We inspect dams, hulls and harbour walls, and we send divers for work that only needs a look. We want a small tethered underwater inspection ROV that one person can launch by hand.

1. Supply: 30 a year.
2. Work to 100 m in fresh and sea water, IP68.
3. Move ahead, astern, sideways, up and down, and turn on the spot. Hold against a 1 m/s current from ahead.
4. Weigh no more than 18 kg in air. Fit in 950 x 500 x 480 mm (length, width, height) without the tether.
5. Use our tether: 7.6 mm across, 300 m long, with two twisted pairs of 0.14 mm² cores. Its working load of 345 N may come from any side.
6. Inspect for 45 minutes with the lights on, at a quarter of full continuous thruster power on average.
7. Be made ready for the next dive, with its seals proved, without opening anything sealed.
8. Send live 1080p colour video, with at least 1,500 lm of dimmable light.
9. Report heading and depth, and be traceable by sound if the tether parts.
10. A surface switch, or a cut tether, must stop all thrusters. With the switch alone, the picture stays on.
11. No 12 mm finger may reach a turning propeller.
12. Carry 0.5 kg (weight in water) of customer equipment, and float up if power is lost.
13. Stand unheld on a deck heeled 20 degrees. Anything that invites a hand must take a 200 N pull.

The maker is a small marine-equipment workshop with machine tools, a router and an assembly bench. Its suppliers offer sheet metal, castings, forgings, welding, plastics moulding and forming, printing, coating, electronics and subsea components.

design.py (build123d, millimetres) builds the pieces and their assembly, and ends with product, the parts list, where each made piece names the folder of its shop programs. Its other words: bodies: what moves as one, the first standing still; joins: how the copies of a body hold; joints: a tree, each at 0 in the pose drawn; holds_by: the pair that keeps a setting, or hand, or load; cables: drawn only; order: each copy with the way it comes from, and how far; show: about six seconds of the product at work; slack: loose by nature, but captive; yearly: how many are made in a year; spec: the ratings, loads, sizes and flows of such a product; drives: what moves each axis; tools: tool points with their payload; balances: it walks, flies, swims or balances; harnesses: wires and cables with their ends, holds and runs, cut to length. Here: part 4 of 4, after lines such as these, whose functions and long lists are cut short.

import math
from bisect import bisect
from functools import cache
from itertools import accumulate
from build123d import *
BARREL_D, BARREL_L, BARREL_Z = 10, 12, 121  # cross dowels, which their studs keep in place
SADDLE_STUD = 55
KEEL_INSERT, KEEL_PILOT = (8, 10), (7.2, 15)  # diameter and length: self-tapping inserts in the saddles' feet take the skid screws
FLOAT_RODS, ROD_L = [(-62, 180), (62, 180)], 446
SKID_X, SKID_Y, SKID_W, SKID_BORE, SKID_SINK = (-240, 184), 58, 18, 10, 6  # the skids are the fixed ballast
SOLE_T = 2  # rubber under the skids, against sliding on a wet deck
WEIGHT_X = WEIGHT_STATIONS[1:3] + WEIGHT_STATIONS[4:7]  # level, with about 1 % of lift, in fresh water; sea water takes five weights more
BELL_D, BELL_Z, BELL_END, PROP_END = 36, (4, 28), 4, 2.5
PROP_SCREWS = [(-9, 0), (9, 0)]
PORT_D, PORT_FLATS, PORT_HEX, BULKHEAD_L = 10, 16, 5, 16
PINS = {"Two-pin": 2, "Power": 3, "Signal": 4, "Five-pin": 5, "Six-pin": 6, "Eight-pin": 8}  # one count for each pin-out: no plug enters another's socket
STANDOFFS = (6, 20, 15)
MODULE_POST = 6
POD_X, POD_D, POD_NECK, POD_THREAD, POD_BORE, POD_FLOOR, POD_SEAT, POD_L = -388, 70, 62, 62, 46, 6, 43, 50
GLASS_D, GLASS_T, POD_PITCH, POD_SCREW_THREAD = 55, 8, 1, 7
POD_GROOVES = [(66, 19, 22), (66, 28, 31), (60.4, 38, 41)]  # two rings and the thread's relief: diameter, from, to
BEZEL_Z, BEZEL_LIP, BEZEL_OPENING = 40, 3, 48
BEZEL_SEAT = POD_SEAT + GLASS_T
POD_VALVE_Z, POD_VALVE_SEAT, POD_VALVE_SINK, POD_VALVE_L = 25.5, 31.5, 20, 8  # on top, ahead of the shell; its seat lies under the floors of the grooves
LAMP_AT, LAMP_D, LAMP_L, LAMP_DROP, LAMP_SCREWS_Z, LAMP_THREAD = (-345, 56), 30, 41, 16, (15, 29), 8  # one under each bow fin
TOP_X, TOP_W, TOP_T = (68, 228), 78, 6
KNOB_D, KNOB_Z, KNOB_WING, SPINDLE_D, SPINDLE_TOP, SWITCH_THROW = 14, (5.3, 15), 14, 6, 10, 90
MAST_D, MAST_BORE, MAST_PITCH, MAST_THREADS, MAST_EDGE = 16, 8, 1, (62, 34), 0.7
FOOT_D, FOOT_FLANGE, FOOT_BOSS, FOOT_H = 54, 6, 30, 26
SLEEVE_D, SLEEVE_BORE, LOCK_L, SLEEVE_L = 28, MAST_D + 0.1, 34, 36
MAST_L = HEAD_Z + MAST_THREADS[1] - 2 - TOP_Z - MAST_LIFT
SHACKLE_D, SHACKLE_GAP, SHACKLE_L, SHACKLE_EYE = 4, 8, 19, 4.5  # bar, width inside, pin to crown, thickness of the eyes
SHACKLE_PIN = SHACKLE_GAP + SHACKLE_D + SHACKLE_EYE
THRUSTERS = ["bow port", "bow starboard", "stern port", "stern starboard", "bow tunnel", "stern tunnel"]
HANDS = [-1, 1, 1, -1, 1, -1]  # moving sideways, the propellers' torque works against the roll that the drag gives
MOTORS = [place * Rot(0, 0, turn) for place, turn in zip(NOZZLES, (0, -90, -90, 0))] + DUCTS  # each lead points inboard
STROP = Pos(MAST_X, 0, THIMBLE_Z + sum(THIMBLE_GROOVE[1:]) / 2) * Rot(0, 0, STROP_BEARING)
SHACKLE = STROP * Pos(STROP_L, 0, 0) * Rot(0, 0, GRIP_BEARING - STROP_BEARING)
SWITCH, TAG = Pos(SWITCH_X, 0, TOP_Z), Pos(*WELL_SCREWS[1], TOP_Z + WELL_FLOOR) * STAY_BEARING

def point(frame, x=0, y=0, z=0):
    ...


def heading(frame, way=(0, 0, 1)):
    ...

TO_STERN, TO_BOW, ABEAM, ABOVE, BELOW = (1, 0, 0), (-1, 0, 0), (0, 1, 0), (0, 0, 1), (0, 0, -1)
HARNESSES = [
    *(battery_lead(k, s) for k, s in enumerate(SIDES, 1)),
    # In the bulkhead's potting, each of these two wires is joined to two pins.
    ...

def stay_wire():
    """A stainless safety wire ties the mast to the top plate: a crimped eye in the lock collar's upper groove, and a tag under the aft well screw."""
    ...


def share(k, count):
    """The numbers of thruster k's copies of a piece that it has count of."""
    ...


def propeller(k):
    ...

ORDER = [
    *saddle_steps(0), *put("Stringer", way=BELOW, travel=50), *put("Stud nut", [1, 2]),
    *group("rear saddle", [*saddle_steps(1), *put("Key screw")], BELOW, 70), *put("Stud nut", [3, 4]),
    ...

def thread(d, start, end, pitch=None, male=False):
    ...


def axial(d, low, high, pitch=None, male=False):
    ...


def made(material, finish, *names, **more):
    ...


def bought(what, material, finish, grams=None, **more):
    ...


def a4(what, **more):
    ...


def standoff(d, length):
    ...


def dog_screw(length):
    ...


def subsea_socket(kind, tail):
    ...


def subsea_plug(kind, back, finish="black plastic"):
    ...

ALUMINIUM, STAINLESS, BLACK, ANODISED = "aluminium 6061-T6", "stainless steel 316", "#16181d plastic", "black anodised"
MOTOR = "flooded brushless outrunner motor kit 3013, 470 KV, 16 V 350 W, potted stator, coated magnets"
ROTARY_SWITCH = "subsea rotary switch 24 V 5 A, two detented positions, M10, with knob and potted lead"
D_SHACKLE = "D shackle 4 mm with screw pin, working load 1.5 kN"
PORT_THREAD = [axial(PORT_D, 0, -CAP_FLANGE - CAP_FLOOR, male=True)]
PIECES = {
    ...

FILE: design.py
    **made(ALUMINIUM, ANODISED, "Pod body", threads=[axial(POD_THREAD, POD_GROOVES[2][2], POD_L, POD_PITCH, True)]),
    **made(ALUMINIUM, ANODISED, "Pod bezel", threads=[axial(POD_THREAD, BEZEL_Z, BEZEL_SEAT, POD_PITCH)]),
    **made(ALUMINIUM, ANODISED, "Mast foot", threads=[axial(MAST_D, 0, FOOT_H, MAST_PITCH)]),
    **made(ALUMINIUM, "aluminium", "Lock collar", threads=[axial(MAST_D, 0, LOCK_L, MAST_PITCH)]),
    **made(ALUMINIUM, "aluminium", "Tether collar", "Mast sleeve", "Guard ring"),
    **made("aluminium 5052-H32", "aluminium", "Tray", "Computer deck", "Head ring"),
    **made(STAINLESS, "stainless steel", "Skid", "Trim weight", "Shaft collar"),
    **made(STAINLESS, "stainless steel", "Guard hoop"),  # cold-drawn wire that yields at 500 MPa or more
    **made(ALUMINIUM, "aluminium", "Mast tube",
           threads=[axial(MAST_D, 0, MAST_THREADS[0], MAST_PITCH, True), axial(MAST_D, MAST_L - MAST_THREADS[1], MAST_L, MAST_PITCH, True)]),
    **made("FR4", "green", "Power board", "Control board"),
    "Stator": bought(MOTOR, "copper and steel in epoxy", "#2f6b4f plastic", 62),
    "Rotor": bought(MOTOR, "coated steel and magnets, stainless shaft", "stainless steel", 58,
                    threads=[thread(3, (x, y, BELL_Z[1]), (x, y, BELL_Z[1] - BELL_END)) for x, y in PROP_SCREWS]),
    "Bush": bought("flanged plain bush 5 x 7 x 5, flange 11, plastic, under-water grade (takes up under 0.1 % of water)", "PPS with solid lubricant", "dark grey plastic", 0.25),
    "Battery": bought("lithium-ion battery pack 4S4P 21700, 14.8 V 18 Ah 100 A, with protection board, two pairs of leads and a fused, diode-blocked charging socket",
                      "cells in shrink sleeve", "#2456a8 plastic", 1220),  # high-drain cells of 4.5 Ah and 45 A, each loaded to 25 A at most

    "Battery pad": bought("self-adhesive foam pad 120 x 50 x 3", "foam", "black rubber", 3),
    "Speed controller": bought("sensorless brushless speed controller, reversing, 7 to 26 V 30 A, on a heat spreader", "aluminium", "#27407a plastic", 14),
    "Computer": bought("single-board computer 85 x 56, 5 V 5 W, with heat sink", "FR4", "#1d7a46 plastic", 55),
    "Modem": bought("power-line tether modem module, 7 to 28 V 2 W", "FR4", "#1d4f8a plastic", 25),
    "Camera": bought("low-light USB camera module 32 x 32, 1080p, M12 lens, 5 V 1 W", "FR4", "black plastic", 14),
    "Window": bought("borosilicate window 55 x 8", "glass", "clear", 42),
    "Lamp": bought("subsea LED lamp 30 x 41, 1000 lm, 10 to 18 V 10 W, dimmed by PWM, 30 bar, with potted lead", "aluminium", ANODISED, 55,
                   threads=[thread(3, (0, LAMP_DROP, z), (0, LAMP_DROP - LAMP_THREAD, z)) for z in LAMP_SCREWS_Z]),
    "Locator": bought("acoustic locator with three-axis compass, serial, potted, 10 to 18 V 1 W, with index hole and lead", "polyurethane", "#2a303c plastic", 48),
    "Depth sensor": bought("depth and temperature sensor 30 bar, I2C, M10 with face seal", "aluminium", "#b3261e paint", 10, threads=PORT_THREAD),
    "Leak probe": bought("leak probe, sponge tip, with lead", "FR4", "white plastic", 1),
    "Main switch": a4(ROTARY_SWITCH, grams=11, threads=[axial(PORT_D, 0, -TOP_T - 3, male=True)]),
    "Switch knob": a4(ROTARY_SWITCH, grams=7),
    "Vent plug": bought("pressure relief valve and vacuum test plug M10 with face seal", "aluminium", ANODISED, 10, threads=PORT_THREAD),
    **{f"{kind} bulkhead": subsea_socket(kind, "pigtail") for kind in PINS},
    **{f"{kind} plug": subsea_plug(kind, "solder cups in a potted back shell") for kind in PINS},
    "Tether socket": subsea_socket("Eight-pin", "moulded-in lead"),
    "Tether plug": subsea_plug("Eight-pin", "moulded boot", "dark grey plastic"),
    "Socket nut": a4("ISO4035 M10"),
    "Blanking plug": bought("blanking plug M10 with face seal", "aluminium", ANODISED, 5, threads=PORT_THREAD),
    "Pod valve": bought("self-closing vacuum test valve M10 with face seal, 30 bar", "aluminium", ANODISED, 10, threads=[axial(PORT_D, 0, -POD_VALVE_L, male=True)]),
    "Penetrator": bought("potted cable penetrator M10 with face seal, on 6.3 mm cable", "aluminium", "#b3261e paint", 7, threads=[axial(PORT_D, 0, -POD_FLOOR, male=True)]),
    "Anode": bought("zinc button anode 24 x 7", "zinc", "zinc", 21),
    "Cap seal": bought("ORING 145x3", "rubber NBR", "black rubber"),
    "Pod seal": bought("ORING 49x2", "rubber NBR", "black rubber"),
    "Locator ring": bought("ORING 42x2", "rubber EPDM", "black rubber"),
    "Mast circlip": bought("stainless external circlip for a 16 mm shaft", "stainless spring steel 316", "stainless steel", flexible=True),
    "Locator dowel": a4("ISO2338 3x10"),
    "Hoop pin": a4("ISO2338 1.5x10"),
    "Locking cord": bought("nylon monofilament locking cord 2.4, with end bead", "PA6", "#b3261e plastic"),
    "Cable bush": bought("shoulder bush 6 x 8 x 8, flange 12", "PA6", "black plastic", 0.3),
    "Cushion": bought("self-adhesive rubber pad 20 x 14 x 3, 40 Shore A", "rubber EPDM", "black rubber"),
    "Skid sole": bought("rubber strip 18 x 2, 60 Shore A, cut to 424 and punched", "rubber NBR", "black rubber"),
    "Tether band": bought("cable marker tie 7 wide", "PA6", "white plastic", 0.6),
    "Tether grip": bought("braided cable grip with one soft eye, for 6 to 9 mm cable, working load 1 kN", "aramid rope", "black plastic", 7),
    "Tether strop": bought("Dyneema cord 2 mm, eye-spliced at both ends, breaks at 3.5 kN", "Dyneema rope", "black plastic", 1.2),
    "Shackle": bought(D_SHACKLE, STAINLESS, "blackened steel", threads=[axial(SHACKLE_D, SHACKLE_EYE - SHACKLE_PIN / 2, -SHACKLE_PIN / 2)]),
    "Shackle pin": a4(D_SHACKLE, threads=[axial(SHACKLE_D, SHACKLE_EYE + 1 - SHACKLE_PIN, -SHACKLE_PIN, male=True)]),
    "Stay tag": a4("crimp ring tag M3 for 1.5 mm wire rope"),
    "Stay ferrule": a4("oval crimp ferrule for 1.5 mm wire rope"),
    "Keel insert": a4("self-tapping threaded insert M5, 8 x 10", threads=[axial(5, 0, -KEEL_INSERT[1]), axial(KEEL_INSERT[0], 0, -KEEL_INSERT[1], -1, True)]),
    "Insert": a4("INSERT M3x6"),
    "Short standoff": standoff(3, STANDOFFS[0]),
    "Long standoff": standoff(3, STANDOFFS[1]),
    "Middle standoff": standoff(3, STANDOFFS[2]),
    "Module standoff": standoff(2.5, MODULE_POST),
    "Barrel nut": a4("cross dowel barrel nut M5, 10 x 12, slotted", threads=[thread(5, (0, BARREL_D / 2, 0), (0, -BARREL_D / 2, 0))]),
    "Eye bolt": a4("shoulder eye bolt M6 x 20, eye 10", threads=[axial(6, 0, -20, male=True)]),
    "Large washer": a4("large washer 6.4 x 18 x 1.6"),
    "Washer": a4("ISO7089 M5"),
    "Bracket washer": a4("large washer 4.3 x 12 x 1"),
    "Small washer": a4("ISO7089 M4"),
    "Small lock nut": a4("ISO10511 M4"),
    "Stud nut": a4("ISO4032 M5"),
    "Lock nut": a4("ISO7040 M5"),
    "Eye nut": a4("ISO7040 M6"),
    "Float rod": a4(f"ROD M5x{ROD_L}"),
    "Saddle stud": a4(f"ROD M5x{SADDLE_STUD}"),
    "Clamp bolt": a4("ISO4017 M8x12"),
    "Stack nut": a4("ISO4032 M3"),
    "Module nut": a4("ISO4032 M2.5"),
    "Pad washer": bought("large washer 3.2 x 9 x 0.8", STAINLESS, "blackened steel"),
    "Pad screw": bought("ISO7380 M3x16", STAINLESS, "blackened steel"),
    "Well screw": bought("ISO7380 M3x8", STAINLESS, "blackened steel"),
    "Shell screw": a4("ISO7380 M4x12"),
    "Post screw": a4("ISO4762 M4x20"),
    "Rail bolt": a4("ISO4762 M5x40"),
    "Arch bolt": a4("ISO4017 M5x40"),
    "Tail screw": a4("TAPPING 2.9x9.5"),
    "Key screw": a4("TAPPING 2.9x13"),
    "Keel screw": a4("ISO4762 M5x20"),
    "Skid screw": a4("ISO4762 M5x20"),
    "Weight screw": a4("ISO7380 M5x25"),
    "Collar screw": a4("ISO4026 M3x4"),
    "Propeller screw": a4("ISO7380 M3x6"),
    "Nose screw": a4("TAPPING 2.9x13"),
    "Arm screw": a4("TAPPING 2.9x9.5"),
    "Duct screw": a4("ISO4762 M3x20"),
    "Cap screw": a4("ISO7380 M3x10"),
    "Anode screw": a4("ISO4762 M4x12"),
    "Tray screw": a4("ISO4762 M3x8"),
    "Short screw": a4("ISO4762 M3x6"),
    "Module screw": a4("ISO4762 M2.5x6"),
    "Camera screw": a4("ISO4762 M2x6"),
    "Pod screw": a4("ISO4762 M4x12"),
    "Probe screw": a4("ISO7380 M3x8"),
    "Neck screw": dog_screw(12),
    "Foot set screw": dog_screw(8),
    "Bracket screw": a4("ISO4762 M4x25"),
    "Plate screw": a4("ISO7380 M6x20"),
    "Cup screw": a4("ISO7380 M3x8"),
    "Foot screw": a4("ISO4762 M4x20"),
    "Jaw screw": a4("ISO4762 M4x25"),
    "Sleeve screw": a4("ISO4026 M4x6"),
    "Head screw": a4("TAPPING 2.9x13"),
}


def spin(*turns, seconds=1.5):
    return {"move": dict(zip(THRUSTERS, (360 * hand * turn for hand, turn in zip(HANDS, turns)))), "seconds": seconds, "steady": True}


product = {
    "name": "Tethered inspection ROV",
    "yearly": 30,
    "pieces": PIECES,
    "bodies": {"hull": [], "knob": ["Switch knob-1"],
               "strop": ["Mast thimble-1", "Tether strop-1", "Shackle-1", "Shackle pin-1", "Tether grip-1", "Tether band-1", "Tether band-2"],
               **{f"{name} rotor": [f"Rotor-{k + 1}", "{}-{}".format(*propeller(k)), f"Shaft collar-{k + 1}", f"Collar screw-{k + 1}",
                                    *(f"Propeller screw-{n}" for n in share(k, 2))] for k, name in enumerate(THRUSTERS)}},
    "joins": [
        *([f"Bush-{n}", f"Motor base-{k + 1}", "press"] for k in range(6) for n in share(k, 2)),  # in a reamed bore; rotor and collar shut their flanges in
        *([f"Stator-{k}", f"Motor base-{k}", "glue"] for k in range(1, 7)),
        # The inserts are knurled and melted in
        *([f"Insert-{n}", housing, "press"] for k, housing in enumerate([*(f"Nozzle-{k}" for k in range(1, 5)), "Bow duct-1", "Stern duct-1"]) for n in share(k, 4)),
        *([f"Insert-{25 + n}", f"Battery cup-{1 + n // 2}", "press"] for n in range(4)),
        *([f"Speed controller-{k}", "Tray-1", "glue"] for k in range(1, 7)),  # heat-conducting adhesive
        *([f"Cushion-{k}", "Pressure tube-1", "glue"] for k in range(1, 5)),
        ["Battery pad-1", "Battery-1", "glue"],
        *([f"Guard hoop-{k}", "Guard ring-1", "glue"] for k in range(1, 4)),
        ["Locator dowel-1", "Mast head-1", "press"],
        *([f"Hoop pin-{k}", "Guard ring-1", "press"] for k in range(1, 7)),
        *([f"Skid sole-{k}", f"Skid-{k}", "glue"] for k in (1, 2)),
        *([f"Tether band-{k}", "Tether grip-1", "tie"] for k in (1, 2))],
    "joints": [*({"name": name, "type": "hinge", "on": "hull", "moves": f"{name} rotor", "at": point(motor), "axis": heading(motor)}
                 for name, motor in zip(THRUSTERS, MOTORS)),
               {"name": "main switch", "type": "hinge", "on": "hull", "moves": "knob", "at": point(SWITCH), "axis": list(ABOVE), "range": [0, SWITCH_THROW],
                "holds_by": ["Switch knob-1", "Main switch-1"]},
               {"name": "tether swivel", "type": "hinge", "on": "hull", "moves": "strop", "at": point(STROP), "axis": list(ABOVE), "slack": True}],
    # Direct drive at 0.02 N m per A: 15 A without end, 25 A peak, 3800 rpm. A propeller gives about 50 N at 0.47 N m;
    # 88 N ahead takes 0.28 N m at each corner. Both are estimates, to be proved in a tank.
    "drives": [{"joint": name, "by": [f"Stator-{k + 1}", f"Rotor-{k + 1}"], "rated": 0.3, "peak": 0.5, "speed": 22800, "brake": False} for k, name in enumerate(THRUSTERS)],
    "tools": [{"on": "Skid-1", "at": [WEIGHT_X[2], -SKID_Y, SOLE_T], "payload_kg": 0.5}],  # weight in water, on the skids in place of trim weights
    "balances": True,  # it swims
    "harnesses": HARNESSES,
    "cables": [stay_wire()],
    "order": ORDER,
    "show": [spin(0, 0, 0, 0, 3, 3), spin(3, 3, -3, -3, 4, 4), spin(5, 1, -5, -1, 5, 5, seconds=1), spin(7, -1, -3, -3, 6, 6, seconds=1), spin(7, -1, -3, -3, 3, 3),
             {"move": {"main switch": SWITCH_THROW}, "seconds": 0.5}],
    "spec": {
        "grams": 13000,
        "volts": 14.8, "ip": 68,
        "loads": [*({"on": "Mast thimble-1", "newtons": 345, "way": way, "at": point(STROP)} for way in (TO_BOW, ABEAM)),  # working load of the tether
                  {"on": "Tether grip-1", "newtons": 345, "way": heading(STROP, TO_STERN), "at": point(SHACKLE)},
                  {"on": "Mast head-1", "newtons": 345, "way": ABOVE},
                  *({"on": copy, "newtons": 200, "way": way} for copy, way in (("Mast head-1", ABEAM), ("Pod bezel-1", BELOW), ("Eye bolt-1", ABOVE))),  # a hand
                  *({"on": f"Motor base-{k + 1}", "newtons": 50, "way": heading(motor, BELOW)} for k, motor in enumerate(MOTORS))]},
}
